We rehearse lunar construction work in the desert with remote operators. Our own technicians will build and mend a four-wheeled rover with robotic arms for these trials.

1. Two rovers a year, at a build cost of no more than US$300,000 each.
2. With its arms stowed it must fit a trailer space 1.55 m wide, 2.5 m long and 2.4 m high. It weighs at most 400 kg ready to work.
3. It drives at 0.6 m/s, climbs 20° of loose sand and turns on the spot. The wheels must not depend on air.
4. All four wheels stay on the ground when two diagonal ones stand 300 mm above the others. Rocks 450 mm high pass between the wheels.
5. Two-handed work: 3 kg in each hand, parts up to 80 mm thick, from the ground to 1.7 m high. Our tools have the ISO 9409-1-50-4-M6 face.
6. While both hands work, the rover also holds a 10 kg panel 1.4 m out from the holder's shoulder. The holder must couple and release itself at either end, with power and data, so that we can rehearse moving it onto a structure.
7. Operators need to see depth at the hands, and to look ahead from 1.7 m up when driving.
8. It carries and runs from our petrol generator: 120 V, 1,800 W, 480 x 335 x 440 mm, 23 kg. Drives use 48 V. Expect an average draw of 800 W, and one hour at a time with the engine off.
9. Blown sand, light rain, 0 to 45 °C.
10. A person on either side, or with a radio, can stop all motion. Loads stay up and the cameras stay on.
11. No cable may hang outside the arms where it can snag.

**Design reasoning**

**Staying on the ground**

The trials are on Earth, so I size everything for full gravity. My mass budget is 280 kg, but adding up the pieces gives about 320 kg, so I use 320 for the loads: 785 N a wheel. On 20° the weight pulls back with 320 × 9.81 × sin 20° = 1,070 N, and I allow 590 N for soft sand. Shared by four wheels of 275 mm radius, that is 114 N m each. The wheel drives give 140 N m continuously and 300 at peak. At 150°/s they make 0.72 m/s.

A rigid frame would lift a wheel on twisted ground. Springs would keep it down, but the rover would bob whenever an arm moved. I take two rockers, one a side, linked so that they swing in opposite ways. With 1,150 mm between axles, 300 mm across the diagonal tilts each rocker by 15°; the stops allow 20°.

A gear differential could link them. The cost aim decides for a 12.7 mm plate bar under the floor, with two rods to levers on the rockers. The bar also holds the chassis level. With a 57 kg rear arm centred 1.7 m behind the pivots and 10 kg at 2.7 m, the moment is 1,220 N m. Over two 195 mm levers that is 3.1 kN a rod, or 65 MPa in the 7.8 mm neck of its M10 stud.

The legs are 60 × 80 × 3 mm aluminium tube. If one wheel carries double load, 1,570 N at 505 mm gives about 45 MPa at the rocker hub. In steel of the same sections the structure would weigh nearly three times as much and break the 400 kg limit.

Skid steering would save four drives. But track equals wheelbase, so each wheel would drag at 45° to its path and dig in. I steer all four through ±90°, each about an axis over its own contact patch. A milled leg runs down the inner side of the wheel and into it, to the hub drive. Peak pull of 300 / 0.275 = 1,090 N, acting 622 mm below the steering face, tilts that joint with 680 N m. A needle thrust bearing of 120 × 155 mm therefore helps the gear's own bearing.

The wheels are metal: two rolled drums welded to a centre rib, 24 cleats standing 30 mm proud, and a spun cone out to the hub.

**From the ground to 1.7 m**

An arm measures 857 mm from shoulder to fingertips. With the torso leaning 60° and no lift, the tips stop about 190 mm above the ground. With a 300 mm lift and no lean they stop 46 mm short. Together they touch the ground at about 35° of lean. Longer arms would load every joint more, so I keep both motions. At the top, with the shoulder turned to 150°, the grip point stands at 1.93 m.

The lift carries about 70 kg, or 690 N. A 1.27 N m motor on a 5 mm lead screw gives about 1,400 N, and its brake holds.

With 3 kg held level at 841 mm, the shoulder needs 25 N m for the load and about 35 for a 10 kg arm. It has 80. The elbow needs about 31 of its 48. The wrist's roll and pitch joints are the tight ones: 10.3 N m for the load at 350 mm and a little over 4 for the hand, against 14 continuous and 28 at peak.

Each hand has two fingers on racks either side of one pinion. A 2 N m worm motor on a 10 mm radius gives 100 N a finger. The fingers open to 90 mm, and the worm keeps its grip without power. The hand bolts to the ISO face through a force sensor.

**The arm that changes ends**

The panel needs a third arm, at the rear. It has seven joints, two 645 mm links and a grapple at each end. Its mouth reaches 1,550 mm from the shoulder axis, so 10 kg asks 152 N m there. With the arm's own weight I estimate 480 N m, still to be tested. The standard large joint gives 225, so the two root joints get the next gear size and a longer motor: 480 N m, with a brake that holds 5 × 160 = 800. The elbow comes to about 220 of its 225.

The tubes are 106 mm across. At their bored ends 480 N m makes only 20 MPa, and about 60 at the edges of the screw holes, so the joints set the diameter and not the stress.

In each grapple three stainless jaws, driven by one cam, wedge behind a collar. A cone centres the joint and three 6 mm dowels on a 42 mm radius take the twist: 480 N m is 3.8 kN each, or 135 MPa, and the root joint's 700 N m peak makes 197. Stretched to the rear with the panel, the arm also bends the latch with about 620 N m. Whether jaws, wedge and cam hold that must be worked out before release. The power and data plug sits in the middle.

**Thirty-four joints, four sizes**

Housed actuators would put a second shell inside every link. I use frameless motors, strain wave gears, brakes and encoders, with the link as their housing. Designing each joint for its own load would mean some 20 different sets of pieces. Four sizes share them, which serves the cost aim. The price is gears made to order.

Each joint is hollow. One hybrid cable with power, CAN and Ethernet runs from servo board to servo board through the sleeves and fork cheeks. None hangs outside the arms; the mast's loom is tied to the mast. The wheels turn endlessly because no cable crosses them.

**Power and the stop**

A 1,000 W charger covers the 800 W average. The 48 V, 30 Ah battery holds 1.44 kWh, or 1.8 hours at that draw. Two contactors in series feed the drives. A button on either side wall, or the radio, opens both, and every brake falls in. Computers and the network switch, which powers the cameras, hang on separate fuses and stay live. A filter fan keeps the chassis above outside pressure. At 60 m³/h, some 150 W of losses warm the air by about 8 K.

**Making two a year**

At this volume only drilling jigs and a mandrel for the wheel discs pay as tooling. Round housings are turned; tees are milled from a block and then bored on the lathe, so their seats step down in line. Forks and legs are milled, and the leg's deep pocket has corners of 8.2 mm or more, to suit a 16 mm cutter. Walls, levers and gussets are laser-cut plate. Chest and hand covers are printed in ASA, the head in resin. The chassis walls are screwed together: welding would soften their 6061 and pull them out of square.

Each joint is built and run in on the bench. Then come floor and differential, electronics, walls, rear deck, legs, column, torso, head and arms, and the rear arm. The front deck and the strapped generator go on last, so lifting them off opens the battery and the front of the trays while the rear arm stays on.

**Against the brief**

- Cost and two a year: not costed. The parts list must be priced and the building hours added up before release. Shared joint sizes, the plate differential and covers without moulds serve it.
- Trailer: met, at 1.39 m wide, 2.2 m long with the hands hanging, and about 2.1 m high.
- Mass: met by the estimate of 320 kg, though that is 14% over my budget.
- Speed: met, 0.72 m/s. Turning on the spot: met, at 45° of steering.
- Slope: the torque is there; grip in loose sand is to be tested. Airless wheels: met.
- Twisted ground: met, 15° of 20°. Rocks: met with the elbows bent, 515 mm under the belly's lowest screw.
- Hands: height range, 90 mm opening and tool face (hand and sensor off) are met. Holding 3 kg level takes slightly more than the wrist's continuous torque, so on the motors alone lasting holds are missed. At 60° of lean with both arms stretched and loaded, I estimate 280 N m at the lean joint against 225 continuous. As a lasting hold that is missed too; its 480 N m peak covers short spells. At rest both must therefore stand on their brakes, 0.3 × 100 = 30 N m at the wrist and 3 × 160 = 480 at the lean; lasting holds are to be tested that way.
- Panel: reach met at 1.55 m, but a lasting hold there is missed on the motors. The panel's own fixture adds about 1.2 kg, so the shoulder needs 480 + 18 = 498 N m of its 480 and the elbow, 905 mm from the mouth, 220 + 11 = 231 of its 225. Bending the elbow to the 1.4 m asked draws those 905 mm in to 755: the elbow then needs 231 × 755 / 905 = 193 and the shoulder 38 less, or 460. That is only 4% in hand, so the load is to be tested. Further out, or if the motors run too hot, both joints must rest on their brakes, 800 N m at the shoulder and 480 at the elbow.
- Changing ends: both grapples latch, release and carry power and data, but only on a fixture like the rover's. I build one; panel and structure each need their own, so each rover needs two more. The structure's needs a lead from the rover: drive power from behind the contactors, so that a stop reaches the arm there, and data and camera power from ahead of them. Standing on its outer end, the arm has 225 N m joints at the root, so on Earth it must move folded or partly hung. Stretched out, this is missed: the motion computer must refuse to let go of the rover in, or to move into, a pose that asks a joint there for more than 225 N m. That keeps the arm's 57 kg within about 225 / (57 × 9.81) = 0.4 m of the joint; whether it can still span both fixtures at the handover is to be checked. Question to the buyer: are folded moves enough for the rehearsal?
- View: height met, with the mast lenses at 1.93 m when driving; they drop to 1.65 m with the lift down. Whether the head's depth cameras see both hands in every pose is to be tested.
- Generator and 48 V: met. Engine off: met, 1.8 hours.
- Sand, rain and heat: lip seals, felt rings and filters are in place; to be tested, with the motors at rated torque in 45 °C and a start at 0 °C.
- Stop: provided as asked, with brakes and live cameras; to be tested.
- Cables: met on the arms. Their bends are only 3.1 cable diameters in radius, so flexing life is to be tested. Usual cable wants about 4 lying still and 7.5 or more moving: the supplier must allow 3.1, or I must widen the cable's ways or thin the cable.

**Arms that cannot yet hold on**

The model that follows still has one fixture and no lead to a structure, and neither the resting on brakes nor the pose limit is set up in it. All of these hold up the rover's release: without the two extra fixtures the rear arm neither takes a panel nor leaves the rover.

design.py (build123d, millimetres) builds the pieces and their assembly, and ends with product, the parts list, where each made piece names the folder of its shop programs. Its other words: bodies: what moves as one, the first standing still; joins: how the copies of a body hold; joints: a tree, each at 0 in the pose drawn; stops: copies that meet at the end of a range; loops: pins that close a linkage; couples: gears, screws, belts and cables; followers: pushed along until they touch; rolls: how it runs on the floor; cables: drawn only; order: each copy with the way it comes from, and how far; show: about six seconds of the product at work; along: threaded on before the wire is fixed; bends: pressed aside as the other moves; yearly: how many are made in a year; spec: the ratings, loads, sizes and flows of such a product; drives: what moves each axis; tools: tool points with their payload. Part 1 of 7:

FILE: design.py
"""X is the rover's left, y points aft, z is up."""

import math
from bisect import bisect
from collections import defaultdict
from functools import cache, partial, wraps
from itertools import accumulate
from typing import NamedTuple

from build123d import *


CUT = Mode.SUBTRACT
HOME = Location()
FLIP = Rot(180, 0, 0)
TO_X, TO_Y = Rot(0, 90, 0), Rot(-90, 0, 0)  # turn z into +x, +y
TO_MINUS_X, TO_MINUS_Y = Rot(0, -90, 0), Rot(90, 0, 0)
X, Y, Z = Vector(1, 0, 0), Vector(0, 1, 0), Vector(0, 0, 1)
SIDES = (-1, 1)

# ---------------------------------------------------------------- fits and screws

SLIP = 0.04  # off the shaft, on a pilot
BOND = 0.06  # room for retaining compound
TIGHT = 0.02  # interference of a press fit, ground or reamed
FIRM = 0.04  # the same, turned
SNUG, SPRUNG = 0.01, 0.09  # the same, in a ball bearing (k5, ground) and in a polymer hub
FLOAT = 0.3  # end play behind a floating bearing
LEAD = 0.5  # lead-in chamfer
PITCH = {2: 0.4, 2.5: 0.45, 3: 0.5, 4: 0.7, 5: 0.8, 6: 1, 8: 1.25, 10: 1.5, 12: 1.75}
CLEARANCE = {2: 2.4, 2.5: 2.9, 2.9: 3.4, 3: 3.4, 4: 4.5, 5: 5.5, 6: 6.6, 8: 9, 10: 11, 12: 13.5}
CAP_HEAD = {2: 3.8, 2.5: 4.5, 3: 5.5, 4: 7, 5: 8.5, 6: 10, 8: 13, 10: 16}
COUNTERBORE = {2: 4.3, 2.5: 5, 2.9: 6.5, 3: 6, 4: 8, 5: 9.5, 6: 11, 8: 14, 10: 17}
STANDARD = {"Cap": "ISO4762", "Button": "ISO7380", "Flat": "ISO10642", "Tapping": "TAPPING"}
FLAT_HEAD, BUTTON_HEAD = 2.24, 1.9  # times the thread's diameter
# Every thread in metal is set with medium threadlocker.


class Screws(NamedTuple):
    """One screwed joint. Each spot lies under a head (on top of a countersunk one), the shank along its -z."""

    spots: tuple
    m: float
    length: float
    grip: float  # from the spot to where the thread begins
    head: str = "Cap"
    sunk: float = 0  # depth of the counterbore
    through: float = 0  # length of the tapped hole where it runs through a wall

    def moved(self, at):
        return self._replace(spots=tuple(at * spot for spot in self.spots))


class Dowels(NamedTuple):
    """Dowels with a thread to pull them by. Each spot lies in the joint's face; half is pressed in along its -z, half slips into the other piece."""

    spots: tuple
    d: float
    length: float

    def moved(self, at):
        return self._replace(spots=tuple(at * spot for spot in self.spots))


def circle_of(d, count, z=0, first=0, facing=HOME):
    """Spots on a bolt circle."""
    return tuple(Rot(0, 0, first + 360 * k / count) * Pos(d / 2, 0, z) * facing for k in range(count))


def round_about(d, count, z, first=0):
    """Spots round a cylinder, facing outward."""
    return circle_of(d, count, z, first, TO_X)


def grid(xs, ys, zs, facing=HOME):
    return tuple(Pos(x, y, z) * facing for x in xs for y in ys for z in zs)


def opposite(spots):
    """The spots, and the same half a turn round z."""
    return (*spots, *(Rot(0, 0, 180) * spot for spot in spots))


def frame(origin, z, x):
    return Plane(origin=origin, x_dir=x, z_dir=z).location


def both(size):
    return (-size, size)


def polar(r, angle):
    return (r * math.cos(math.radians(angle)), r * math.sin(math.radians(angle)))


# ---------------------------------------------------------------- the four joint sizes
# In a joint's frame z = 0 is the face of the driven link, and the housing lies toward -z. Depths are positive.

PILOT = 1.5  # the gear's output stands this far into the driven link
GAP = 1  # between the two links of a joint
AIR = 0.3  # air gap of the motors
WINDING_GAP = 1  # between the end windings and any metal
SEAL_PRESS, SEAL_LIP = 0.2, 0.4  # a lip seal is this much larger than its seat, and its lip smaller than the shaft
BOARD = 1.6


class JointSize(NamedTuple):
    """Strain wave gear, frameless motor, brake, encoders and board of one size"""

    name: str
    kin: str  # the size whose board, encoder rings and output flange it takes
    gear_d: float
    output_d: float
    pilot_d: float
    seal_end: float
    flange_end: float
    gear_end: float
    web_end: float
    stator_d: float
    rotor_d: float
    stack: float
    winding: float  # how far the end windings stand over each end of the stack
    rear_d: float
    brake_d: float
    brake_length: float
    bearing: tuple  # bore, outside, width
    socket_d: float  # the output flange, on which the next link sits
    socket_depth: float
    rim: float  # the flange's rim, on which the felt ring runs
    ring_screws: Screws
    output_screws: Screws
    dowels: Dowels
    board_screws: tuple  # circle, thread, length
    neck_d: float
    neck_screws: Screws
    lead_way: float  # slot in the shield and the board, on the joint's +x side
    cable: float  # the hybrid cable from board to board

    shaft_d = property(lambda j: j.bearing[0])
    stack_start = property(lambda j: j.web_end + WINDING_GAP + j.winding)
    stator_end = property(lambda j: j.stack_start + j.stack)
    winding_room = property(lambda j: j.stator_d - 2)
    boss_d = property(lambda j: max(j.rotor_d, j.bearing[1] + 3))  # the shield's bearing boss, inside the end winding
    shield_start = property(lambda j: j.stator_end + 1)
    shield_seat = property(lambda j: j.stator_end + j.winding + WINDING_GAP)
    brake_start = property(lambda j: j.shield_start + j.bearing[2] + 1.5)
    brake_end = property(lambda j: j.brake_start + j.brake_length)
    board_start = property(lambda j: j.brake_end + 3)
    board_end = property(lambda j: j.board_start + BOARD)
    wave_start = property(lambda j: j.flange_end + 2)
    shaft_bore = property(lambda j: j.shaft_d - (5 if j.shaft_d > 20 else 3))
    sleeve_d = property(lambda j: j.shaft_bore - 1)
    sleeve_bore = property(lambda j: j.sleeve_d - 2)
    sleeve_seat = property(lambda j: j.sleeve_d - 0.8)
    lip_d = property(lambda j: j.bearing[1] - 3)
    notch = property(lambda j: j.brake_d / 2 + 0.5)  # where the board's slot begins

    @property
    def shield_screws(self):
        circle, m, length = self.board_screws
        return Screws(circle_of(circle, 3, -self.board_end, 60, FLIP), m, length, self.board_end - self.shield_seat)

    def outputs(self, face):
        """The output screws, sunk in a piece whose far face lies at that z."""
        return self.output_screws._replace(sunk=face - self.output_screws.grip - PILOT)


SMALL = JointSize(name="S", kin="S", gear_d=50, output_d=37, pilot_d=37, seal_end=6, flange_end=10.5, gear_end=17.5, web_end=23.5,
                  stator_d=38, rotor_d=22, stack=15, winding=2.5, rear_d=50, brake_d=34, brake_length=6, bearing=(12, 21, 5), socket_d=44, socket_depth=10, rim=0,
                  ring_screws=Screws(circle_of(44, 8, -9, 22.5), 2.5, 12, 8.5, sunk=3), output_screws=Screws(circle_of(27, 4, 4.5, 45), 3, 8, 3),
                  dowels=Dowels(circle_of(17, 2, PILOT, 90), 4, 12), board_screws=(44, 2.5, 20),
                  neck_d=52, neck_screws=Screws(round_about(51.4, 4, 5), 3, 10, 3.7, "Flat"), lead_way=9, cable=2.8)
MEDIUM = JointSize(name="M", kin="M", gear_d=70, output_d=52, pilot_d=52, seal_end=6, flange_end=12, gear_end=23, web_end=29,
                   stator_d=50, rotor_d=30, stack=16, winding=3, rear_d=68, brake_d=46, brake_length=8.5, bearing=(15, 24, 5), socket_d=68, socket_depth=14, rim=0,
                   ring_screws=Screws(circle_of(62, 12, -9.5, 15), 3, 20, 13.5, sunk=3.5), output_screws=Screws(circle_of(42, 8, 5.5, 22.5), 4, 12, 4),
                   dowels=Dowels(circle_of(38, 2, PILOT, 90), 4, 12), board_screws=(59, 3, 22),
                   neck_d=80, neck_screws=Screws(round_about(79.4, 8, 7), 4, 12, 5.7, "Flat"), lead_way=12, cable=4)
LARGE = JointSize(name="L", kin="L", gear_d=110, output_d=85, pilot_d=85, seal_end=9, flange_end=19, gear_end=40, web_end=49,
                  stator_d=76, rotor_d=46, stack=35, winding=4, rear_d=92, brake_d=70, brake_length=15.5, bearing=(25, 37, 7), socket_d=100, socket_depth=16, rim=2,
                  ring_screws=Screws(circle_of(99, 12, -14, 15), 5, 35, 26, sunk=5), output_screws=Screws(circle_of(62, 8, 8, 22.5), 8, 20, 6.5),
                  dowels=Dowels(circle_of(60, 2, PILOT, 90), 6, 20), board_screws=(84, 3, 30),
                  neck_d=112, neck_screws=Screws(round_about(111.4, 8, 9), 5, 14, 5.7, "Flat"), lead_way=16, cable=6)
# The rear arm's two root joints: the next gear size in a housing of its own, and a longer motor.
ROOT = LARGE._replace(name="X", gear_d=135, output_d=105, flange_end=21, gear_end=45, web_end=59, stack=75, brake_length=20,
                      ring_screws=Screws(circle_of(121, 12, -15, 15), 6, 40, 30, sunk=6, through=11), board_screws=(84, 3, 35))
ROOT_D, ROOT_FLOOR = 141, 56  # its gear housing
ROOT_SCREWS = Screws(circle_of(94, 12, -ROOT.gear_end - 6), 6, 16, ROOT_FLOOR - ROOT.gear_end - 6, sunk=6)
CENTRE_PLUG = 120  # the plug whose cable goes to the axis stands at this angle
BEARING_NAME = {SMALL.bearing: "6801", MEDIUM.bearing: "6802", LARGE.bearing: "6805", (10, 26, 8): "6000", (40, 68, 19): "32008"}
CAP_PLUG, CAP_CORD, CAP_GROOVE = 16, 1.5, (11.3, 13.5)  # the O-ring lies inside the ring of screws
HEAD_D, HEAD_END, HEAD_CONE = 122, 37, 6.5  # the rear arm's barrels swell round their gears
DUST_SEAT, DUST_END, FELT = 114, 7, 8  # the step for the rear arm's black felt rings, and their free width
COVER_SHEET, SHEET_RADIUS = 1.52, 2


class Drive(NamedTuple):
    size: JointSize
    ratio: int
    rated: float  # N m
    peak: float
    speed: float  # degrees a second


# Motors, rated and peak: S 0.2 and 0.6 N m, M 0.7 and 1.8, L 1.9 and 5.5, X 4 and 11; the gears pass three quarters, up to their own limits.
DRIVE = {"wheel": Drive(LARGE, 100, 140, 300, 150), "steering": Drive(LARGE, 100, 140, 300, 45), "lean": Drive(LARGE, 160, 225, 480, 20),
         "rear root": Drive(ROOT, 160, 480, 700, 15), "rear arm": Drive(LARGE, 160, 225, 480, 15),
         "shoulder": Drive(MEDIUM, 160, 80, 120, 60), "elbow": Drive(MEDIUM, 100, 48, 105, 90), "wrist": Drive(SMALL, 100, 14, 28, 120)}


class Tee(NamedTuple):
    """A housing with a neck along +x."""

    barrel_d: float
    length: float
    mid: float  # depth of the neck's axis
    neck_d: float
    reach: float
    blend: float
    collar_start: float
    room_d: float
    room_floor: float
    window: float  # depth of the cable's hole from the neck into the barrel
    window_d: float


TEE = {"S": Tee(58, 72, 36.5, 52, 50, 3.2, 0, 40, 31, 50.9, 11), "M": Tee(80, 87, 44, 68, 100, 4.8, 62, 58, 44, 62, 16),
       "L": Tee(110, 160, 100, 90, 92, 8, 72, 82, 58, 126, 22), "X": Tee(110, 186, 112, 94, 92, 8, 72, 82, 58, 139.5, 25)}


class Fork(NamedTuple):
    """Two cheeks that carry a barrel, in the joint's frame."""

    radius: float
    cheek: float
    floor: float  # what is left of the idle cheek under the cable's channel
    channel: float
    barrel: float

    idle_face = property(lambda f: -f.barrel - GAP - PILOT - f.cheek)
    drive_face = property(lambda f: PILOT + f.cheek)


LEAN_LENGTH, BELLY_R = 150, 60
FORK = {"S": Fork(27, 9, 3, 10, TEE["S"].length), "M": Fork(40, 12, 4, 12, TEE["M"].length), "L": Fork(50, 18, 6, 16, LEAN_LENGTH)}


def neck_of(j):
    """In a tee's frame: the frame of the output that its neck sits on."""
    return Pos(TEE[j.name].reach, 0, -TEE[j.name].mid) * TO_MINUS_X


def cap_screw_depth(j):
    return {"S": 4.5, "M": 5.5, "L": 6}[j.name]


def cap_screws(j, outside, length):
    grip = (outside - j.rear_d) / 2 - 0.3
    return Screws(round_about(outside - 0.6, 4, cap_screw_depth(j) - length, 45), 3, 8 if grip < 5 else 10 if grip < 7 else 12, grip, "Flat", through=0 if j is LARGE else 5)


# ---------------------------------------------------------------- wheels and legs
# A corner's frame stands on the ground under the steering axis, +x toward the rover's middle.

TRACK = WHEELBASE = 1150
WHEEL_R, WHEEL_HALF = 275, 118
DRUM_R, DRUM_WALL, RIB, CLEAT, CLEATS = 244, 3.04, 9.53, 4.76, 24
CLEAT_LAP = 260  # cleats and rib are slotted into each other at this radius
HUB_OUT, HUB_FACE, HUB_D, HUB_PILOT = 76, 25, 170, 60  # the hub drive's output from the wheel's middle
DISC_SHEET, DISC_KNEE, DISC_R, RIM_BEAD = 2.28, 211, 234, 6  # the dished disc inside the drum
DISC_DEPTH = HUB_OUT + HUB_FACE - RIB / 2 - DISC_SHEET
HUB_CAP, BEAD_R, BEAD_TURN = 14, DRUM_R - DRUM_WALL - 0.1, 359.8
WHEEL = Pos(0, 0, WHEEL_R) * TO_MINUS_X  # z outward along the axle
HUB = WHEEL * Pos(0, 0, HUB_OUT)
DISC = Pos(0, 0, HUB_OUT + HUB_FACE) * FLIP  # in the wheel's frame
RIM_SCREWS = Screws(circle_of(450, 12, RIB / 2 + DISC_SHEET, 7.5), 5, 12, DISC_SHEET, "Button", through=RIB)
WHEEL_SCREWS = Screws(circle_of(90, 6, HUB_FACE + DISC_SHEET), 8, 16, DISC_SHEET, "Button")  # wheel hub: six M8 on 90, pilot 60
HUB_CAP_SCREWS = Screws(circle_of(156, 8, HUB_FACE + DISC_SHEET + HUB_CAP - 4), 4, 20, HUB_CAP - 4 + DISC_SHEET, sunk=4, through=6)

CAN_D, CAN_FLANGE_D, CAN_CAP, NOSE_D, FLUTES, FLUTE_START = 100, 125, 37, 120, 8, 12
HUB_CAN, HUB_FLANGE = 153, 101  # depths of the hub housing's end and of its flange's seat
LEG_HALF, LEG_IN, LEG_OUT, LEG_RING_D, LEG_RING = 40, 175, 133, 130, 42
LEG_FOOT = HUB_FLANGE - HUB_OUT
STEER_Z, STEER_PLATE, STEER_RING_D, STEER_SKIRT = 622, 31, 165, 28
STEER = Pos(0, 0, STEER_Z) * FLIP
LEG_TOP = STEER_Z - STEER_PLATE
STEER_CAN, STEER_FLANGE, STEER_BOSS = 198, 63, 16
THRUST, STEER_RIM, STEER_CORD = (NOSE_D, 155, 6), (156, 7), 2  # needle thrust bearing AXK 120155 between two AS washers, on the plate's rim
HUB_SCREWS = Screws(circle_of(114, 6, -HUB_FLANGE - 20, 30, FLIP), 6, 30, 20, sunk=LEG_RING - 20)
LEG_SCREWS = Screws(grid((LEG_OUT + 7, LEG_IN - 9), both(29), [STEER_Z - 9]), 8, 35, STEER_PLATE - 9, sunk=9)
LEG_DOWELS = Dowels(grid([LEG_OUT + 20], both(31), [LEG_TOP]), 8, 20)
LEG_COVER_SCREWS = Screws(tuple(Pos(x, LEG_HALF + COVER_SHEET, z) * TO_Y for x, z in ((140, 563), (168, 563), (171.5, 470), (136.5, 470), (28.5, 360))), 3, 6, COVER_SHEET, "Button")
STEER_COVER_SCREWS = Screws((*grid([81], both(22), [STEER_PLATE + COVER_SHEET]), *circle_of(146, 2, STEER_PLATE + COVER_SHEET, 90)), 3, 6, COVER_SHEET, "Button")

# ---------------------------------------------------------------- rockers and differential
# A rocker's frame lies on the pivot in the beams' middle plane: z outward, x down.

ROCKER_Z, BEAM_X = 750, 450
BEAM_W, BEAM_H, BEAM_WALL, BEAM_R, BEAM_START, SPIGOT = 60, 80, 3, 10, 70, 45  # wall and spigot
BEAM_PLAY, SPIGOT_LEAD = 0.3, 2  # the epoxy's gap takes up the tube's tolerance
BEAM_LENGTH = WHEELBASE / 2 - 2 * BEAM_START
KNEE_D, KNEE_START, STUB_D, STUB_END = 96, 62, 80, 95
KNEE_X = TRACK / 2 - BEAM_X
ROCKER_D, ROCKER_IN, ROCKER_OUT, ROCKER_FLOOR, ROCKER_CAP = 125, -37, 50, 12, 8
PLATE = 12.7
LEVER, ROCKER_SWING = 195, 20  # swing
PIVOT = (40, 68, 19)  # rocker pivot: shaft 40 in two tapered bearings
PIVOT_OUT, PIVOT_IN, PIVOT_D, PIVOT_FLANGE_D, CROSS_TUBE_D, CROSS_TUBE_WALL, CROSS_FLANGE = -66, -147, 80, 134, 90, 3, 9.53
PIVOT_SEAL = (48, 68, 10)  # lip seal outside the outer bearing
PIVOT_SHOULDER, PIVOT_FLANGE = PIVOT_OUT - PIVOT_SEAL[2] - 1, -78
BALL_W, ROD_END, ROD_D = 24, 45, 36
BAR_X, BAR_Y, BAR_Z = BEAM_X + ROCKER_IN + BALL_W / 2, 270, ROCKER_Z - LEVER + BALL_W / 2  # differential bar under the floor
BAR_JOURNAL, BAR_BUSH, BUSH_Z, TUBE_CABLE = 20, 24, BAR_Z + PLATE - 25, 200
BAR_HALF_WIDTH, BAR_END = (36, 16), BAR_X + 17  # at the middle and at the ends
BAR_SWING = math.degrees(math.asin((polar(LEVER, ROCKER_SWING)[1] + 0.3) / BAR_X))  # the slanting rod adds 0.3
STOP_X, STOP_LEG = 342, 22  # stop yokes
KEEL, KEEL_HALF, KEEL_Y = 19.05, (12, 35), (-25, 425)  # takes the post's moment to the cross tube and the rear wall
KNEE_SCREWS = Screws(round_about(KNEE_D - 0.6, 6, (KNEE_START + STUB_END) / 2), 6, 20, 7.7, "Flat", through=13).moved(TO_X)  # from the steering axis
KNEE_DOWELS = Dowels(round_about(STUB_D, 2, (KNEE_START + STUB_END) / 2, 90), 8, 16).moved(TO_X)  # they set the steering axis upright
BEAM_SCREWS = Screws(opposite(grid([BEAM_W / 2], both(22) + (0,), [SPIGOT / 2], TO_X)), 6, 12, BEAM_WALL + BEAM_PLAY, "Button", through=9)  # z into the beam from its end
ROCKER_SCREWS = Screws(circle_of(64, 6, ROCKER_IN + ROCKER_FLOOR, 30), 8, 35, ROCKER_FLOOR + PLATE, through=12)
ROCKER_CAP_SCREWS = Screws(circle_of(113, 8, ROCKER_OUT + ROCKER_CAP - 4, 22.5), 4, 12, ROCKER_CAP - 4, sunk=4)

# ---------------------------------------------------------------- chassis

CHASSIS_X, CHASSIS_Y, FLOOR_Z, DECK_Z = 362, 435, 585, 860
WALL, TRAY_SHEET, TRAY_RADIUS, TRAY_LIP, POST = 4.76, 3.04, 4, 27, 20  # thicknesses and posts
WALL_Z = (FLOOR_Z + 8, DECK_Z - 8)
INSIDE_X, INSIDE_Y, FLOOR_TOP = CHASSIS_X - WALL, CHASSIS_Y - WALL, FLOOR_Z + TRAY_SHEET
MID_Z, POST_HALF = 725, 105
BELLY_X, BELLY_Y, BELLY_Z, BELLY_SHEET, BELLY_LIP = 338, (-410, 170), 520, 1.52, 22
BEAM_Y, DECK_BEAM, DECK_SEAM = 280, 9.53, 3  # beams under the deck, and the sealed seam over the rear one
EYE_X, EYE_Y, EYE_R, EYE_WIRE, EYE_Z = 337, 355, 17.5, 10, 25
LAMP_X, LAMP_TILT = 234, 20
FRONT_BAR_X, REAR_BAR_X, BAR_PITCH = 28, 268, 85  # backing bars


def lip_screws(z):
    """Through the lip of the floor or the deck into the side walls, and into the end walls."""
    return (Screws(grid([CHASSIS_X + TRAY_SHEET], (-330, -110, 110, 330), [z], TO_X), 4, 8, TRAY_SHEET, "Button", through=WALL),
            Screws(grid((-315, -150, 150, 315), [CHASSIS_Y + TRAY_SHEET], [z], TO_Y), 4, 8, TRAY_SHEET, "Button", through=WALL))


def twice(screws):
    return screws._replace(spots=opposite(screws.spots))


# Wall screws are given for the left wall and the rear wall; the others lie half a turn round.
FLOOR_SCREWS, DECK_SCREWS = lip_screws(FLOOR_Z + 18), lip_screws(DECK_Z - 18)
POST_END_SCREWS = Screws(grid(both(INSIDE_X - POST / 2), [CHASSIS_Y], (MID_Z - 75, MID_Z, MID_Z + 75), TO_Y), 5, 16, WALL, "Button")
POST_SIDE_SCREWS = Screws(grid([CHASSIS_X], both(INSIDE_Y - POST / 2), (MID_Z - 92, MID_Z + 92), TO_X), 5, 16, WALL, "Button")
DECK_BEAM_SCREWS = Screws(grid([CHASSIS_X], both(BEAM_Y), (806, 824), TO_X), 5, 16, WALL, "Button")
BACKING_SCREWS = Screws(grid([0], [CHASSIS_Y], (MID_Z - 42, MID_Z + 42), TO_Y), 4, 12, WALL, "Flat")
PIVOT_SCREWS = Screws(circle_of(116, 6, PIVOT_FLANGE, 30), 6, 25, PIVOT_FLANGE + BEAM_X - INSIDE_X, through=CROSS_FLANGE)
BELLY_SCREWS = Screws(grid(both(BELLY_X + BELLY_LIP / 2 + 1), (-380, -210, -40, 130), [FLOOR_Z - BELLY_SHEET], FLIP), 3, 5, BELLY_SHEET, "Button", through=TRAY_SHEET)
BAR_POST_SCREWS = Screws(circle_of(48, 4, FLOOR_Z, 45, FLIP), 6, 30, TRAY_SHEET + KEEL, "Button", through=8)
KEEL_SCREWS = Screws(grid([0], (80, 200, 340, 415), [FLOOR_Z], FLIP), 6, 16, TRAY_SHEET, "Button", through=KEEL)
HANGER = Pos(0, 0, ROCKER_Z) * TO_X
HANGER_SCREWS = Screws(grid([0], both(14), [FLOOR_Z], FLIP), 6, 35, TRAY_SHEET + KEEL, "Button")
BACKING_ENDS = [Screws((Pos(0, INSIDE_Y - POST / 2, z) * facing,), 6, 16, TRAY_SHEET, "Button") for z, facing in ((FLOOR_Z, FLIP), (DECK_Z, HOME))]  # through floor and deck
LAMP_BRACKET_SCREWS = Screws(grid(both(16), [-CHASSIS_Y - 2 * TRAY_SHEET], [FLOOR_Z + 18], TO_MINUS_Y), 4, 12, 2 * TRAY_SHEET, "Button", through=WALL)
LAMP = Pos(0, -CHASSIS_Y - 2 * TRAY_SHEET, FLOOR_Z + 2) * Rot(-LAMP_TILT, 0, 0)  # at the bracket's bend
LAMP_BRACKET_HALF, LAMP_BRACKET = 25, [(LAMP.position.Y, FLOOR_Z + 30), *(tuple((LAMP * Pos(0, 0, z)).position)[1:] for z in (0, -48))]
LAMP_SCREWS = Screws(grid(both(16), [TRAY_SHEET], [-32], TO_Y), 4, 10, TRAY_SHEET, "Button")
CABLE_HOLE = 22
FRONT_CABLE, REAR_CABLE, FLOOR_CABLE, LAMP_CABLE = (0, 690), (120, 740), (30, 110), (12, FLOOR_Z + 48)
GLAND_D, GLAND = 16, Pos(-FLOOR_CABLE[0], 200, DECK_Z)  # seals and grips the generator's lead
ANTENNAS = grid((-60, 60), [330], [DECK_Z])  # command link and wireless stop
STOP_BUTTONS = {side: Pos(side * CHASSIS_X, -225, 808) * Rot(0, side * 90, 0) for side in SIDES}  # between the wheels, out of every arm's way
MAIN_SWITCH, SWITCH_D = Pos(CHASSIS_X, -140, 795) * TO_X, 52
SWITCH_SCREWS = Screws(grid(both(27), both(27), [5]), 4, 10, 5, "Button", through=WALL)
# A filter fan in the left wall keeps the box above the air's pressure. The air leaves by a filter in the rear wall, and through the floor past charger and resistor
FAN, EXIT_FILTER, VENT = Pos(CHASSIS_X, -300, 690) * TO_X, Pos(-REAR_CABLE[0], CHASSIS_Y, REAR_CABLE[1]) * TO_Y, 92
VENT_SCREWS = Screws(grid(both(52), both(52), [3]), 4, 8, 3, "Button", through=WALL)
FLOOR_VENTS, PAN_VENTS = grid((-220, -170, -120, 120, 170), [-108], [FLOOR_TOP]), grid(range(-200, 201, 20), (120, 140), [BELLY_Z + BELLY_SHEET])

# Equipment: what is bought, its box, grams, what it stands on and where.
MOUNT, TRAY_HALF = 20, (140, 160)
TRAYS = {"Computer tray": Pos(-185, 245, FLOOR_TOP + MOUNT + TRAY_SHEET), "Power tray": Pos(185, 245, FLOOR_TOP + MOUNT + TRAY_SHEET)}
SHELVES = {**TRAYS, "Floor": Pos(0, 0, FLOOR_TOP), "Belly": Pos(0, 0, FLOOR_Z) * FLIP}
EQUIPMENT = {
    "Battery": ("lithium battery 48 V 30 Ah with BMS, thermistor and 125 A fuse", (400, 190, 130), 11500, "Floor", [(0, -230)]),
    "Inertial sensor": ("inertial measurement unit 12 V", (40, 44, 24), 70, "Floor", [(0, -100)]),
    "Charger": ("isolated battery charger 120 V to 54.6 V, 1000 W, with fan, mains fuse and earth terminal", (240, 140, 56), 2600, "Belly", [(-150, 10)]),
    "Braking resistor": ("braking resistor 5 ohm 200 W with chopper and thermal switch", (190, 60, 30), 600, "Belly", [(170, 10)]),
    "Motion computer": ("motion computer 24 V 40 W with fan and nine CAN FD lines", (130, 110, 55), 900, "Computer tray", [(-45, -70)]),
    "Vision computer": ("vision computer 24 V 60 W with fan", (130, 110, 65), 1100, "Computer tray", [(-45, 70)]),
    "Network switch": ("Ethernet switch 48 V, 8 ports, two of them single-pair with 50 W of power", (60, 110, 30), 250, "Computer tray", [(88, -70)]),
    "Radio": ("radio link with wireless stop receiver 12 V, two antenna sockets", (60, 110, 36), 300, "Computer tray", [(88, 70)]),
    "Contactor": ("contactor 48 V 150 A, coil 24 V, with precharge", (50, 50, 60), 350, "Power tray", [(-92, -110), (-4, -110)]),
    "Stop relay": ("two-channel safety relay 24 V", (50, 90, 50), 200, "Power tray", [(95, -80)]),
    "Fuse block": ("fuse block 58 V 150 A, eight branches of up to 40 A, with negative bar and bus sockets", (130, 60, 32), 250, "Power tray", [(-62, 12)]),
    "Supply fuses": ("fuse block 58 V, four branches of up to 30 A, with negative bar", (70, 50, 30), 90, "Power tray", [(-80, -50)]),
    "Load fuses": ("fuse block for 24 V and 12 V, eight branches of up to 5 A", (90, 50, 30), 90, "Power tray", [(78, 12)]),
    "Converter 24 V": ("DC-DC converter 48 V to 24 V, 480 W", (100, 90, 36), 550, "Power tray", [(-66, 95)]),
    "Converter 12 V": ("DC-DC converter 48 V to 12 V, 120 W", (90, 70, 30), 300, "Power tray", [(70, 95)]),
}
MOUNT_SPOTS = grid(both(TRAY_HALF[0] - 12), both(TRAY_HALF[1] - 12), [0])
TRAY_SCREWS = Screws(MOUNT_SPOTS, 6, 8, TRAY_SHEET, "Button")
MOUNT_SCREWS = Screws(tuple(spot * Pos(0, 0, -MOUNT - 2 * TRAY_SHEET) * FLIP for spot in MOUNT_SPOTS), 6, 8, TRAY_SHEET, "Button")


HEAVY, CLINCH_HOLE = ("Battery", "Charger"), 6.4  # these go into self-clinching nuts
EARTH_SCREW = Screws((HOME,), 5, 8, 1.5, "Button")
# Each sheet that the mains lead passes has an earth lug: where it lies, and the sheet's thickness
EARTH_LUGS = {"Floor": (Pos(-250, 95, FLOOR_Z - EARTH_SCREW.grip) * FLIP, TRAY_SHEET), "Belly pan": (Pos(-260, 130, BELLY_Z + BELLY_SHEET + EARTH_SCREW.grip), BELLY_SHEET),
              "Deck": (Pos(-90, 200, DECK_Z - TRAY_SHEET - EARTH_SCREW.grip) * FLIP, TRAY_SHEET)}


def ear_screws(name):
    length, width, _ = EQUIPMENT[name][1]
    spots = grid(both(length / 2 + 6), both(width / 2 - 8), [3])
    return Screws(spots, 5, 8, 3, "Button") if name in HEAVY else Screws(spots, 3, 6, 3, "Button", through=TRAY_SHEET)


def equipment_screws(shelf, heavy=False):
    return [ear_screws(name).moved(SHELVES[shelf] * Pos(*xy)) for name, (*_, on, spots) in EQUIPMENT.items() if on == shelf and (name in HEAVY) == heavy for xy in spots]


def clinch_nuts(name):
    """On a sheet's far face, each opposite its screw."""
    lug, sheet = EARTH_LUGS[name]
    boxes = (*equipment_screws("Floor", True), *equipment_screws("Belly", True)) * (name == "Floor")
    return [spot * Pos(0, 0, -s.grip - sheet) * FLIP for s in (*boxes, EARTH_SCREW.moved(lug)) for spot in s.spots]


def backing_screws(top):
    return [BACKING_ENDS[top].moved(turn * Pos(x, 0, 0)) for turn, bar_x in ((HOME, REAR_BAR_X), (Rot(0, 0, 180), FRONT_BAR_X)) for x in both(bar_x)]


GENERATOR = Pos(-195, -105, DECK_Z) * Rot(0, 0, -25)
GENERATOR_HALF, GENERATOR_TOP, GENERATOR_PANEL, GENERATOR_AXLE = 138, 396, 6, (-203, 48)
STRAP_X, STRAP_W, STRAP_T = -57, 25, 1.4

# ---------------------------------------------------------------- lift column

COLUMN_X, COLUMN_BACK, COLUMN_FRONT, COLUMN_Z, COLUMN_CORNER = 93, -CHASSIS_Y - 4, -613, (560, 1258), 28
SPINE_FACE, SPINE_RIB, SPINE_RIB_END = COLUMN_BACK - 10, 8, -480
SPINE_Z = (COLUMN_Z[0] + PLATE, COLUMN_Z[1] - PLATE)
SLOT_HALF, STRIP_HALF, STAY_Z, STAY_END, STAY_H = 43, 28, (688, 894, 1100), -580, 16
COLUMN_COVER = [(SLOT_HALF, COLUMN_FRONT), (COLUMN_X - COLUMN_CORNER, COLUMN_FRONT), (COLUMN_X, COLUMN_FRONT + COLUMN_CORNER), (COLUMN_X, SPINE_RIB_END + 6)]
RAIL_X, RAIL_Z, RAIL_W, RAIL_H, BLOCK_H = 62, (580, 1060), 15, 12.5, 24  # 15 mm profile rails
CARRIAGE_Z, CARRIAGE_BACK, CARRIAGE_FRONT, CARRIAGE_RIB, NUT_Z = (865, 1025), SPINE_FACE - BLOCK_H, -619, (30, 41), (935, 955)
BLOCK_Z = (CARRIAGE_Z[0] + 27, CARRIAGE_Z[1] - 27)
BUFFER, BUFFER_D, BUFFER_Y = 12, 16, CARRIAGE_BACK - 5  # rubber end stops
SCREW_AXIS, SCREW_D, SCREW_LEAD, LIFT_TRAVEL = Pos(0, -515, 0), 16, 5, (SPINE_Z[0] + BUFFER - CARRIAGE_Z[0], 20)
BRACKET_HALF, BRACKET_WALL, SUPPORT_SHELF, MOTOR_SHELF = CARRIAGE_RIB[0] - 1, -483, (1003, 1018), (1085, 1097)  # one bracket for the screw's bearing and the motor
SUPPORT_Z, SUPPORT_PILOT, MOTOR_PILOT, MOTOR_LENGTH, MOTOR_SHAFT, COUPLING_Z = SUPPORT_SHELF[1], 36, 50, 140, 14, (1052, 1082)
CARRIAGE_NOTCH = SUPPORT_SHELF[0] - BUFFER - LIFT_TRAVEL[1]
BUFFERS = Pos(0, BUFFER_Y, SPINE_Z[0]), Pos(0, BUFFER_Y, SUPPORT_SHELF[0]) * FLIP
BUFFER_STUD = Screws((HOME,), 4, 8, 0)
LIMIT_SWITCHES = grid([0], [SPINE_FACE], (SPINE_Z[0] + BUFFER + 8, SUPPORT_SHELF[0] - BUFFER - 5), TO_MINUS_Y)  # they see the carriage just before the buffers do
LIMIT_SCREWS = Screws(grid(both(9), [0], [8]), 3, 14, 8, sunk=12, through=10)
BRUSH_FOOT, BRUSH = 6, (9, 2.5)  # strip brushes close both slots
CROSS_PLATE, RIB_CABLE = 19.05, (35.5, 908)
COUPLING_SCREWS = Screws(grid([11], [4.5], (COUPLING_Z[0] + 4.5, COUPLING_Z[1] - 4.5), TO_Y), 3, 12, 4.5, sunk=10, through=13)
COLUMN_SCREWS = Screws(grid(both(FRONT_BAR_X), [SPINE_FACE], (MID_Z - BAR_PITCH, MID_Z, MID_Z + BAR_PITCH), TO_MINUS_Y), 8, 35, -SPINE_FACE - INSIDE_Y, through=POST)
RAIL_SCREWS = Screws(grid([0], [SPINE_FACE - RAIL_H + 4.5], range(RAIL_Z[0] + 30, RAIL_Z[1], 60), TO_MINUS_Y), 4, 16, RAIL_H - 4.5, sunk=4.5, through=14)
BLOCK_SCREWS = Screws(grid(both(13), [CARRIAGE_BACK - 10], both(13), TO_MINUS_Y), 4, 14, 10)
BLOCKS = grid(both(RAIL_X), [0], BLOCK_Z)
NUT_SCREWS = Screws(circle_of(38, 4, NUT_Z[0] - 10, 45, FLIP), 5, 20, 10).moved(SCREW_AXIS)
SUPPORT_SCREWS = Screws(circle_of(44, 4, SUPPORT_Z + 10, 45), 4, 20, 10, through=SUPPORT_Z - SUPPORT_SHELF[0]).moved(SCREW_AXIS)
LIFT_MOTOR_SCREWS = Screws(circle_of(70, 4, MOTOR_SHELF[1] + 8, 45), 5, 18, 8, through=MOTOR_SHELF[1] - MOTOR_SHELF[0]).moved(SCREW_AXIS)
BRACKET_ROWS = (SUPPORT_SHELF[0] + 12, MOTOR_SHELF[1] - 12)
BRACKET_SCREWS = Screws(grid(both(18), [COLUMN_BACK], BRACKET_ROWS, TO_Y), 8, 25, COLUMN_BACK - SPINE_FACE)
BRACKET_DOWELS = Dowels(grid([0], [SPINE_FACE], BRACKET_ROWS, TO_Y), 6, 20)
STAY_SCREWS = Screws(grid(both(COLUMN_X - SPINE_RIB / 2), [COLUMN_BACK], STAY_Z, TO_Y), 4, 50, COLUMN_BACK - SPINE_RIB_END)
STRIP_SCREWS = Screws(grid(both(16), [COLUMN_FRONT - COVER_SHEET], (COLUMN_Z[0] + PLATE / 2, COLUMN_Z[1] - PLATE / 2), TO_MINUS_Y), 3, 8, COVER_SHEET, "Button")
CROSS_PLATE_SCREWS = Screws(grid(both(sum(CARRIAGE_RIB) / 2), [CARRIAGE_FRONT - CROSS_PLATE + 7], (890, 945, 1010), TO_MINUS_Y), 6, 25, CROSS_PLATE - 7, sunk=7)


def column_end_screws(top):
    return Screws(grid((-45, 0, 45), [COLUMN_BACK - 5], [COLUMN_Z[top]], HOME if top else FLIP), 5, 25, PLATE, "Button")


def column_cover_screws(side, heights):
    return Screws(grid([side * (COLUMN_X + COVER_SHEET)], (-510, -568), heights, TO_X if side > 0 else TO_MINUS_X), 4, 8, COVER_SHEET, "Button")


COVER_Z = (COLUMN_Z[0] + PLATE / 2, *STAY_Z, COLUMN_Z[1] - PLATE / 2)

# ---------------------------------------------------------------- torso, head and mast

LEAN_Y, LEAN_Z, SHOULDER_Y, SHOULDER_Z, NECK_Y = -740, 913, -745, 1183, -762
LEAN = frame((-(LEAN_LENGTH + GAP) / 2, LEAN_Y, LEAN_Z), -X, Z)
CHEEK_BACK, LEAN_CABLE, BELLY_CABLE = CARRIAGE_FRONT - LEAN_Y, (RIB_CABLE[1] - LEAN_Z, 82), 125
FRAME_X, FRAME_WALL, FRAME_Y, FRAME_FOOT, FRAME_TOP, FRAME_BROW = 36, 8, (-792, -698), LEAN_Z + BELLY_R, 1238, -806  # frame under the chest cover
FRAME_RIB, SPLITTER = 1040, (21, 25, 12)  # the fused splitter on the frame's left side
SPLITTER_SCREWS = Screws(grid([FRAME_X + SPLITTER[0] - 8], (LEAN_Y - 19, LEAN_Y + 19), [FRAME_RIB], TO_X), 3, 18, SPLITTER[0] - 8, sunk=8)
INLINE_D, INLINE_LENGTH, SOCKET_OUT, FOREARM_D = 76, 78, 88, 84
DRUM_D, DRUM_LENGTH = 104, 76
NECK_PAN = Pos(0, NECK_Y, FRAME_TOP + INLINE_LENGTH) * Rot(0, 0, 90)
HEAD = Pos(0, NECK_Y, FRAME_TOP + INLINE_LENGTH + TEE["M"].reach) * Rot(0, 0, -90)  # on the tilt axis, x forward
CHEEK_SCREWS = Screws(grid((-35, 10, 55, 98), [CHEEK_BACK - CROSS_PLATE / 2], [FORK["L"].drive_face - 9]), 8, 25, FORK["L"].cheek - 9, sunk=9)
IDLE_CHEEK_SCREWS = CHEEK_SCREWS._replace(spots=grid((-35, 10, 55, 98), [CHEEK_BACK - CROSS_PLATE / 2], [FORK["L"].idle_face + 9], FLIP))
CHEEK_DOWELS = Dowels(grid((-12, 77), [CHEEK_BACK - CROSS_PLATE / 2], [PILOT]), 6, 20)
IDLE_CHEEK_DOWELS = CHEEK_DOWELS._replace(spots=grid((-12, 77), [CHEEK_BACK - CROSS_PLATE / 2], [FORK["L"].idle_face + FORK["L"].cheek], FLIP))
FRAME_SCREWS = Screws(grid(both(52), (LEAN_Y - 34, LEAN_Y + 34), [FRAME_FOOT + 12]), 6, 22, 12)
DRUM_SCREWS = Screws(circle_of(88, 4, -DRUM_LENGTH + 22, 45), 4, 30, 22, sunk=DRUM_LENGTH - 22 - GAP, through=FRAME_WALL)
INLINE_SCREWS = Screws(round_about(SOCKET_OUT - 0.6, 4, 6 - INLINE_LENGTH, 45), 3, 10, 5.7, "Flat", through=4)
SHELL = 2.4  # wall of the printed covers
CHEST_AT = Plane(origin=(0, -742, 0), x_dir=Z, z_dir=-Y)
CHEST = ((975, -111, 111, -66, 60, (3, 5), 0), (1010, -113, 113, -67, 65, (3, 5), 0), (1120, -113, 113, -67, 69, (3, 5), 0), (1240, -104, 104, -63, 70, (3.4, 4), 0))
COLLAR = ((1240.5, -106, 106, -63, 70, (3.6, 4), 0), (1262, -105, 105, -61, 69, (3.6, 4), 0), (1288, -92, 92, -52, 64, (3.4, 3.6), 0), (1314.5, -64, 64, -34, 64, (3.6, 3.4), 0))
NECK = ((1316, -58, 58, -52, 46, (2.6, 5), 0), (1345, -55, 55, -50, 46, (2.6, 5.5), 0), (1372, -53, 53, -47, 46, (3.4, 6), 0))
ARMHOLE, ARMHOLE_X, ARMHOLE_R = (1126, 1228), 33, 42
CHEST_SCREWS = [Screws(grid((-32, -18, 18, 32), [FRAME_Y[0] - 10], [FRAME_RIB], TO_MINUS_Y), 3, 16, 10, sunk=12),
                Screws(grid((-32, -18, 18, 32), [FRAME_BROW - 2.5], [1232], TO_MINUS_Y), 3, 8, 2.5, sunk=5)]
BACK_SCREWS = [Screws(grid(both(FRAME_X - FRAME_WALL / 2), [FRAME_Y[1] + 10], (1010, 1110, 1228), TO_Y), 3, 16, 10, sunk=16)]
COLLAR_SCREWS = Screws(opposite(grid([SOCKET_OUT / 2 + 5], [0], [1255], TO_X)), 3, 10, 5, sunk=58, through=6).moved(Pos(0, NECK_Y, 0))
NECK_COVER_SCREWS = Screws((Pos(73, 43, -TEE["M"].mid) * TO_Y, Pos(73, -43, -TEE["M"].mid) * TO_MINUS_Y), 3, 10, 3, sunk=10, through=11)

HEAD_ROWS = ((-72, -62, 62, -16, 74, (3.2, 2.6), 16), (-50, -77, 77, -25, 87, (3.4, 2.6), 16), (-22, -86, 86, -36, 94, (3.6, 2.6), 16), (15, -89, 89, -52, 95, (3.8, 2.6), 16), (60, -83, 83, -72, 95, (3.8, 2.7), 16),
             (105, -71, 71, -78, 93, (3.8, 2.8), 16), (135, -63, 63, -66, 80, (3.8, 3), 16), (160, -58, 58, -30, 44, (4, 4), 16))
BAND_Z, JAW_START, NOSE, VISOR_Z, EYE_HALF = (-8, 28), 28, 160, 6, 32
CAMERA = (90, 25, 25)
CAMERA_SCREWS = Screws(grid(both(22.5), [0], [-CAMERA[2] - SHELL], FLIP), 3, 6, SHELL)  # depth camera: two M3 at 45


def looking(x, y, z, turn, dip=0):
    """A camera's frame in the head: z out of its face, x along it."""
    return Pos(x, y, z) * Rot(0, 0, turn) * Rot(0, dip, 0) * frame((0, 0, 0), X, Y)


HEAD_CAMERAS = {"Crown": [looking(152, 0, 71, 0)], "Face band": [looking(90, s * 83, 10, s * 74) for s in SIDES],
                "Jaw": [looking(151, 0, -49, 0, 15), *(looking(84, s * 81, -28, s * 74, 20) for s in SIDES)]}
VISOR_SCREWS = Screws(grid([NOSE - SHELL], both(16), [10], TO_MINUS_X), 3, 8, SHELL, sunk=3)
CAMERA_HUB = ((-46, -22), (-30, 30), 16)
LOOM_D, LOOM_HOLE, LOOM_EXIT, TIE_Z = 14, (-34, -8), -150, 262
FORK_BASE, FORK_OFFSET, FORK_END, SPIGOT_D, SPIGOT_LENGTH = (52, 68), 46, 95, 68, 22  # inside the head
CARRIER_Z = (FORK_BASE[1], FORK_BASE[1] + TRAY_SHEET)
CARRIER_SCREWS = Screws(grid((FORK_OFFSET - 26, FORK_OFFSET + 26), both(40), [CARRIER_Z[1]]), 4, 10, TRAY_SHEET, "Button")
BAND_SCREWS = Screws((*grid([-12], both(67.5), [CARRIER_Z[1]]), *grid([99], both(36), [CARRIER_Z[1]])), 2.9, 13, TRAY_SHEET, "Tapping")
CROWN_SCREWS = Screws(grid((-12, 99), both(18), [CARRIER_Z[1] + 5]), 3, 8, 5, sunk=22, through=TRAY_SHEET)
CAMERA_HUB_SCREWS = Screws(grid([sum(CAMERA_HUB[0]) / 2], both(25), [CARRIER_Z[1]]), 3, 8, TRAY_SHEET, "Button")
SPIGOT_SCREWS = Screws(round_about(INLINE_D - 0.6, 6, -SPIGOT_LENGTH / 2, 30), 3, 8, 3.7, "Flat", through=4)  # z = 0 at the socket's mouth
FOREARM_SCREWS = Screws(round_about(FOREARM_D - 0.6, 6, -SPIGOT_LENGTH / 2, 30), 3, 12, 7.7, "Flat", through=4)
MAST_TUBE, MAST_HOUSING = 127, 100
MAST_BASE, BAR_HALF, BAR_CAP, LENS_X, LENS_Z, LENS_D = (44, 52), 285, 13, 200, 89, 54
STEREO_PLATE = MAST_BASE[1] + WALL
HOOD = ((78, 46), (78, 135), (-8, 172), (-46, 172), (-46, 46))  # forward and up from the tilt axis
STEREO_SCREWS = Screws(grid(both(30), both(30), [STEREO_PLATE]), 4, 12, WALL, through=8)
LENS_SCREWS = Screws(grid([HOOD[0][0]], both(25), (LENS_Z - 25, LENS_Z + 25), TO_X), 3, 6, COVER_SHEET, "Button")
STEREO_CAMERA_SCREWS = Screws(grid((20, 45), [0], [MAST_BASE[1]], FLIP), 4, 10, WALL, "Button")
HOOD_SCREWS = Screws((*grid([HOOD[0][0]], [BAR_HALF - 8], (75, 103), TO_X), *grid([HOOD[-1][0]], [BAR_HALF - 8], (75, 135), TO_MINUS_X)), 2.9, 9.5, COVER_SHEET + 0.3, "Tapping")
HOOD_RAIL = (6, 10)
HOOD_RAIL_SCREWS = Screws(grid([HOOD[0][0]], (-225, -75, 75, 225), [127], TO_X), 3, 6, COVER_SHEET, "Button", through=HOOD_RAIL[0])
BAR_CAP_SCREWS = Screws(grid((-15, 45), [BAR_HALF - 8], [MAST_BASE[1]], FLIP), 2.9, 13, WALL, "Tapping")

# ---------------------------------------------------------------- arms and grippers

SHOULDER_BASE, SHOULDER_SOCKET = (55, 69), (85, 113)
FOREARM = 83  # from the elbow fork's end to the wrist's roll output
YOKE, YOKE_WEB = 70, 8
WRIST_FLANGE, SENSOR_D, SENSOR = 18, 84, 12  # under the hand cover
ARM_POSE = {-1: dict(twist=3, elbow=80, pitch=-3, yaw=-3, roll=-15, grip=26), 1: dict(twist=4, elbow=82, pitch=-21, yaw=3, roll=20, grip=3)}
TOOL_SCREWS = Screws(circle_of(50, 4, SENSOR - 6.5, 45), 6, 14, SENSOR - 6.5, sunk=6.5)  # ISO 9409-1-50-4-M6
PALM, PALM_D = 6.35, 76
PALM_SCREWS = Screws(circle_of(64, 4, PALM, 22.5), 4, 14, PALM)
GUIDE_Z, GUIDE_HALF, RACK_Z, RACK_BACK, RACK_X = (PALM + 100, 128), (60, 30), 118, 22, (-55, 16)  # rack drive inside the hand
MODULE, PINION_TEETH, FINGER_STROKE = 1, 20, 45
PINION_R = MODULE * PINION_TEETH / 2
HAND_LENGTH, FINGER_TIP, PAD = 150, 215, 2
PILLARS = grid(both(21), both(21), [0])
GUIDE_SCREWS = Screws(grid(both(21), both(21), [GUIDE_Z[0] + 5]), 4, 12, 5, sunk=GUIDE_Z[1] - GUIDE_Z[0] - 5)
GRIP_MOTOR_SCREWS = Screws(grid(both(17), [0], [GUIDE_Z[0] + 6]), 3, 12, 6, sunk=GUIDE_Z[1] - GUIDE_Z[0] - 6)
LID_SCREWS = Screws(grid(both(45), both(26), [GUIDE_Z[1] + TRAY_SHEET]), 3, 8, TRAY_SHEET, "Button")
FINGER_SCREWS = Screws(grid([-2], [15.5], [GUIDE_Z[1] + 8]), 4, 16, 8)
FINGER_PIN = FINGER_SCREWS.spots[0] * Pos(12, 0, -FINGER_SCREWS.grip - 0.05)
HAND_SCREWS = Screws((Pos(GUIDE_HALF[0] + 3, 0, 117) * TO_X, Pos(PALM_D / 2 + 3, 0, PALM / 2) * TO_X), 3, 8, 3, sunk=6)

# ---------------------------------------------------------------- rear arm

GUSSET_X, REAR_PLATE_Y, REAR_PLATE, REAR_PLATE_Z, ANGLE, ANGLE_WALL, ANGLE_HALF = 300, 850, 15.88, (885, 985), 50, 6, 102
RING_X, RING_Z, RING_D, RING_BORE = TEE["X"].mid + TEE["X"].reach, 1032, 210, 168

REAR_LINK, TUBE_D, TWIST_SHOULDER, TWIST_LENGTH, COUPLING = 645, 106, 56, 130, 6
ARM_CAP_D, ARM_CAP_GROOVE, ARM_CAPS = (108, 100), (3, 5.2), {"Arm cap": 46, "Root cap": 24}
ARM_CAP_SCREWS = Screws(circle_of(102, 8, 6, 22.5), 3, 12, 6)
TAB, TAB_LINE = Rot(0, 0, 145) * Pos(0, TEE["L"].barrel_d / 2, -135) * TO_Y * Rot(0, 0, 90), [(-7, 0), (9, 0), (9, 26)]  # the tab under the elbow
TAB_HALF, TAB_SCREWS = 22, Screws(grid(both(14), [0], [COVER_SHEET]), 3, 6, COVER_SHEET, "Button")
TUBE_LENGTH = REAR_LINK - 2 * TEE["L"].reach - TWIST_SHOULDER - COUPLING
REAR_POSE = dict(elbow=55, twist=4, wrist=46, roll=0)
ANGLE_WALL_SCREWS = Screws(grid([REAR_BAR_X], [CHASSIS_Y + ANGLE_WALL], (MID_Z - BAR_PITCH, MID_Z, MID_Z + BAR_PITCH), TO_Y), 8, 30, ANGLE_WALL + WALL, through=POST)
ANGLE_SCREWS = Screws(grid([GUSSET_X - PLATE / 2 - ANGLE_WALL], [CHASSIS_Y + 32], (MID_Z - 60, MID_Z + 60, MID_Z - 20, MID_Z + 20), TO_MINUS_X), 8, 18, ANGLE_WALL, through=PLATE)
REAR_PLATE_SCREWS = Screws(grid([0], [REAR_PLATE_Y + REAR_PLATE], (896, 922, 948, 974), TO_Y), 6, 30, REAR_PLATE)
FIXTURE_FLANGE, GRAPPLE, GRAPPLE_D, GRAPPLE_BORE = 12, 160, 170, 162
FIXTURE = frame((RING_X, REAR_PLATE_Y + REAR_PLATE + FIXTURE_FLANGE + GRAPPLE + 2, RING_Z), -Y, Z)  # the frame of the grapple that holds it
FIXTURE_SCREWS = Screws(circle_of(190, 8, GRAPPLE + 2 + FIXTURE_FLANGE + REAR_PLATE - 9, 22.5), 8, 18, REAR_PLATE - 9, sunk=9, through=FIXTURE_FLANGE)
TUBE_SCREWS = Screws(round_about(TUBE_D - 0.6, 8, 0, 22.5), 4, 10, 2.7, "Flat")
TUBE_WALL, TUBE_SEAT, TUBE_SCREW_Z, CABLE_RAIL = 3.5, 100, 14, (6, 10)  # wall, bored ends and inner rail
RAIL_TURN = {"Lower tube": Rot(0, 0, -70), "Upper tube": Rot(0, 0, 70)}
TUBE_SPIGOT = TUBE_SEAT - SLIP
ANGLE_SECTION = [(0, 0), (0, ANGLE), (-ANGLE_WALL, ANGLE), (-ANGLE_WALL, ANGLE_WALL), (-ANGLE, ANGLE_WALL), (-ANGLE, 0)]
ELBOW_SCREWS = Screws(round_about(TEE["L"].barrel_d - 0.6, 8, -LARGE.neck_screws.spots[0].position.Z), 5, 14, 4.7, "Flat")
RAIL_ROW = Screws(grid([TUBE_D / 2 - 0.3], [0], range(90, TUBE_LENGTH - 40, 34), TO_X), 3, 8, 3.5, "Flat", through=6)
FITTING_D = {"Arm button": 22, "Arm lamp": 12, "Arm display": 16}
TUBE_FITTINGS = {"Lower tube": (("Arm button", 307, -22), ("Arm button", 264, -22), ("Arm lamp", 309, 12), ("Arm lamp", 273, 12), ("Arm display", 153, 5)),  # along the tube, and round it
                 "Upper tube": (("Arm display", 234, 5), ("Arm lamp", 120, -8))}
LATCH_PLATE_Z, CAM_Z, JAW_FOOT, GUIDE_FACE, COLLAR_T = (108, 114.35), (115, 121.35), (122, 128), 140, 8  # latch inside the grapple
JAW_HALF, JAW_R, JAW_TRAVEL, COLLAR_D, FIXTURE_NECK, CAM_TURN, CAM_PIN = 14, (51.5, 66), 8, 102, 88, 24, 6
PIN_R = 54
CONE_D, LOCATOR_R = 66, 42
LATCH_LEDGE, WEDGE = (138, 10), 8  # the body's inner flange, and the angle of the jaws' hooks
LATCH_SCREWS = Screws(tuple(spot for first in (23, 37, 83, 97) for spot in circle_of(150, 3, GUIDE_FACE, first)), 5, 40, GUIDE_FACE - LATCH_PLATE_Z[0], through=LATCH_LEDGE[1])
LATCH_PLATE_SCREWS = Screws(circle_of(150, 3, LATCH_PLATE_Z[0], 60, FLIP), 4, 14, LATCH_PLATE_Z[1] - LATCH_PLATE_Z[0], "Flat")
LATCH_MOTOR_SCREWS = Screws(circle_of(32, 4, LATCH_PLATE_Z[1], 45), 4, 12, LATCH_PLATE_Z[1] - LATCH_PLATE_Z[0], "Flat")
CAM_SCREWS = Screws(circle_of(14, 4, CAM_Z[1], 45), 3, 12, CAM_Z[1] - CAM_Z[0])
SHROUD_Z, EYE_AT, EYE_LENGTH, EYE_CABLE = (76, 158), (8, 99), 40, 90
GRAPPLE_EYES = grid([EYE_AT[0]], both(EYE_AT[1]), [SHROUD_Z[1]])
LEAD_IN_SCREWS = Screws(grid([68], both(13), [GUIDE_FACE + 9]), 4, 18, 9, sunk=7)
SHROUD_SCREWS = Screws(tuple(Rot(0, 0, a) * Pos(GRAPPLE_D / 2 + SHELL + 0.3, 0, EYE_CABLE) * TO_X for a in (42, 180, 318)), 3, 6, SHELL + 0.3, "Button", through=3)


def lean_cap_screws():
    spots = round_about(2 * BELLY_R - 0.6, 4, cap_screw_depth(LARGE) - LEAN_LENGTH)[1:]
    return Screws(spots, 3, 20, BELLY_R - 0.3 - LARGE.rear_d / 2, "Flat", through=5)

# ---------------------------------------------------------------- features

class Bore(NamedTuple):
    """A drilled feature: it starts at the spot and runs along its -z."""

    spot: Location
    d: float
    depth: float
    tap: float = 0
    tap_depth: float = 0
    sink: float = 0  # diameter of a 90 degree countersink
    flat: bool = False
    reamed: bool = False


class Features:
    """What the workshop needs to know of a piece besides its shape."""

    def __init__(self):
        self.holes, self.seats = [], []
        self.profile = self.bore = self.milled = self.undrilled = None


building, FEATURES = [], {}


def piece(function):
    """Builds a piece once, and keeps its turned profile, seats and holes for the workshop."""

    @cache
    @wraps(function)
    def make(*sizes):
        building.append(Features())
        shape = function(*sizes)
        FEATURES[id(shape)] = building.pop()
        return shape

    return make
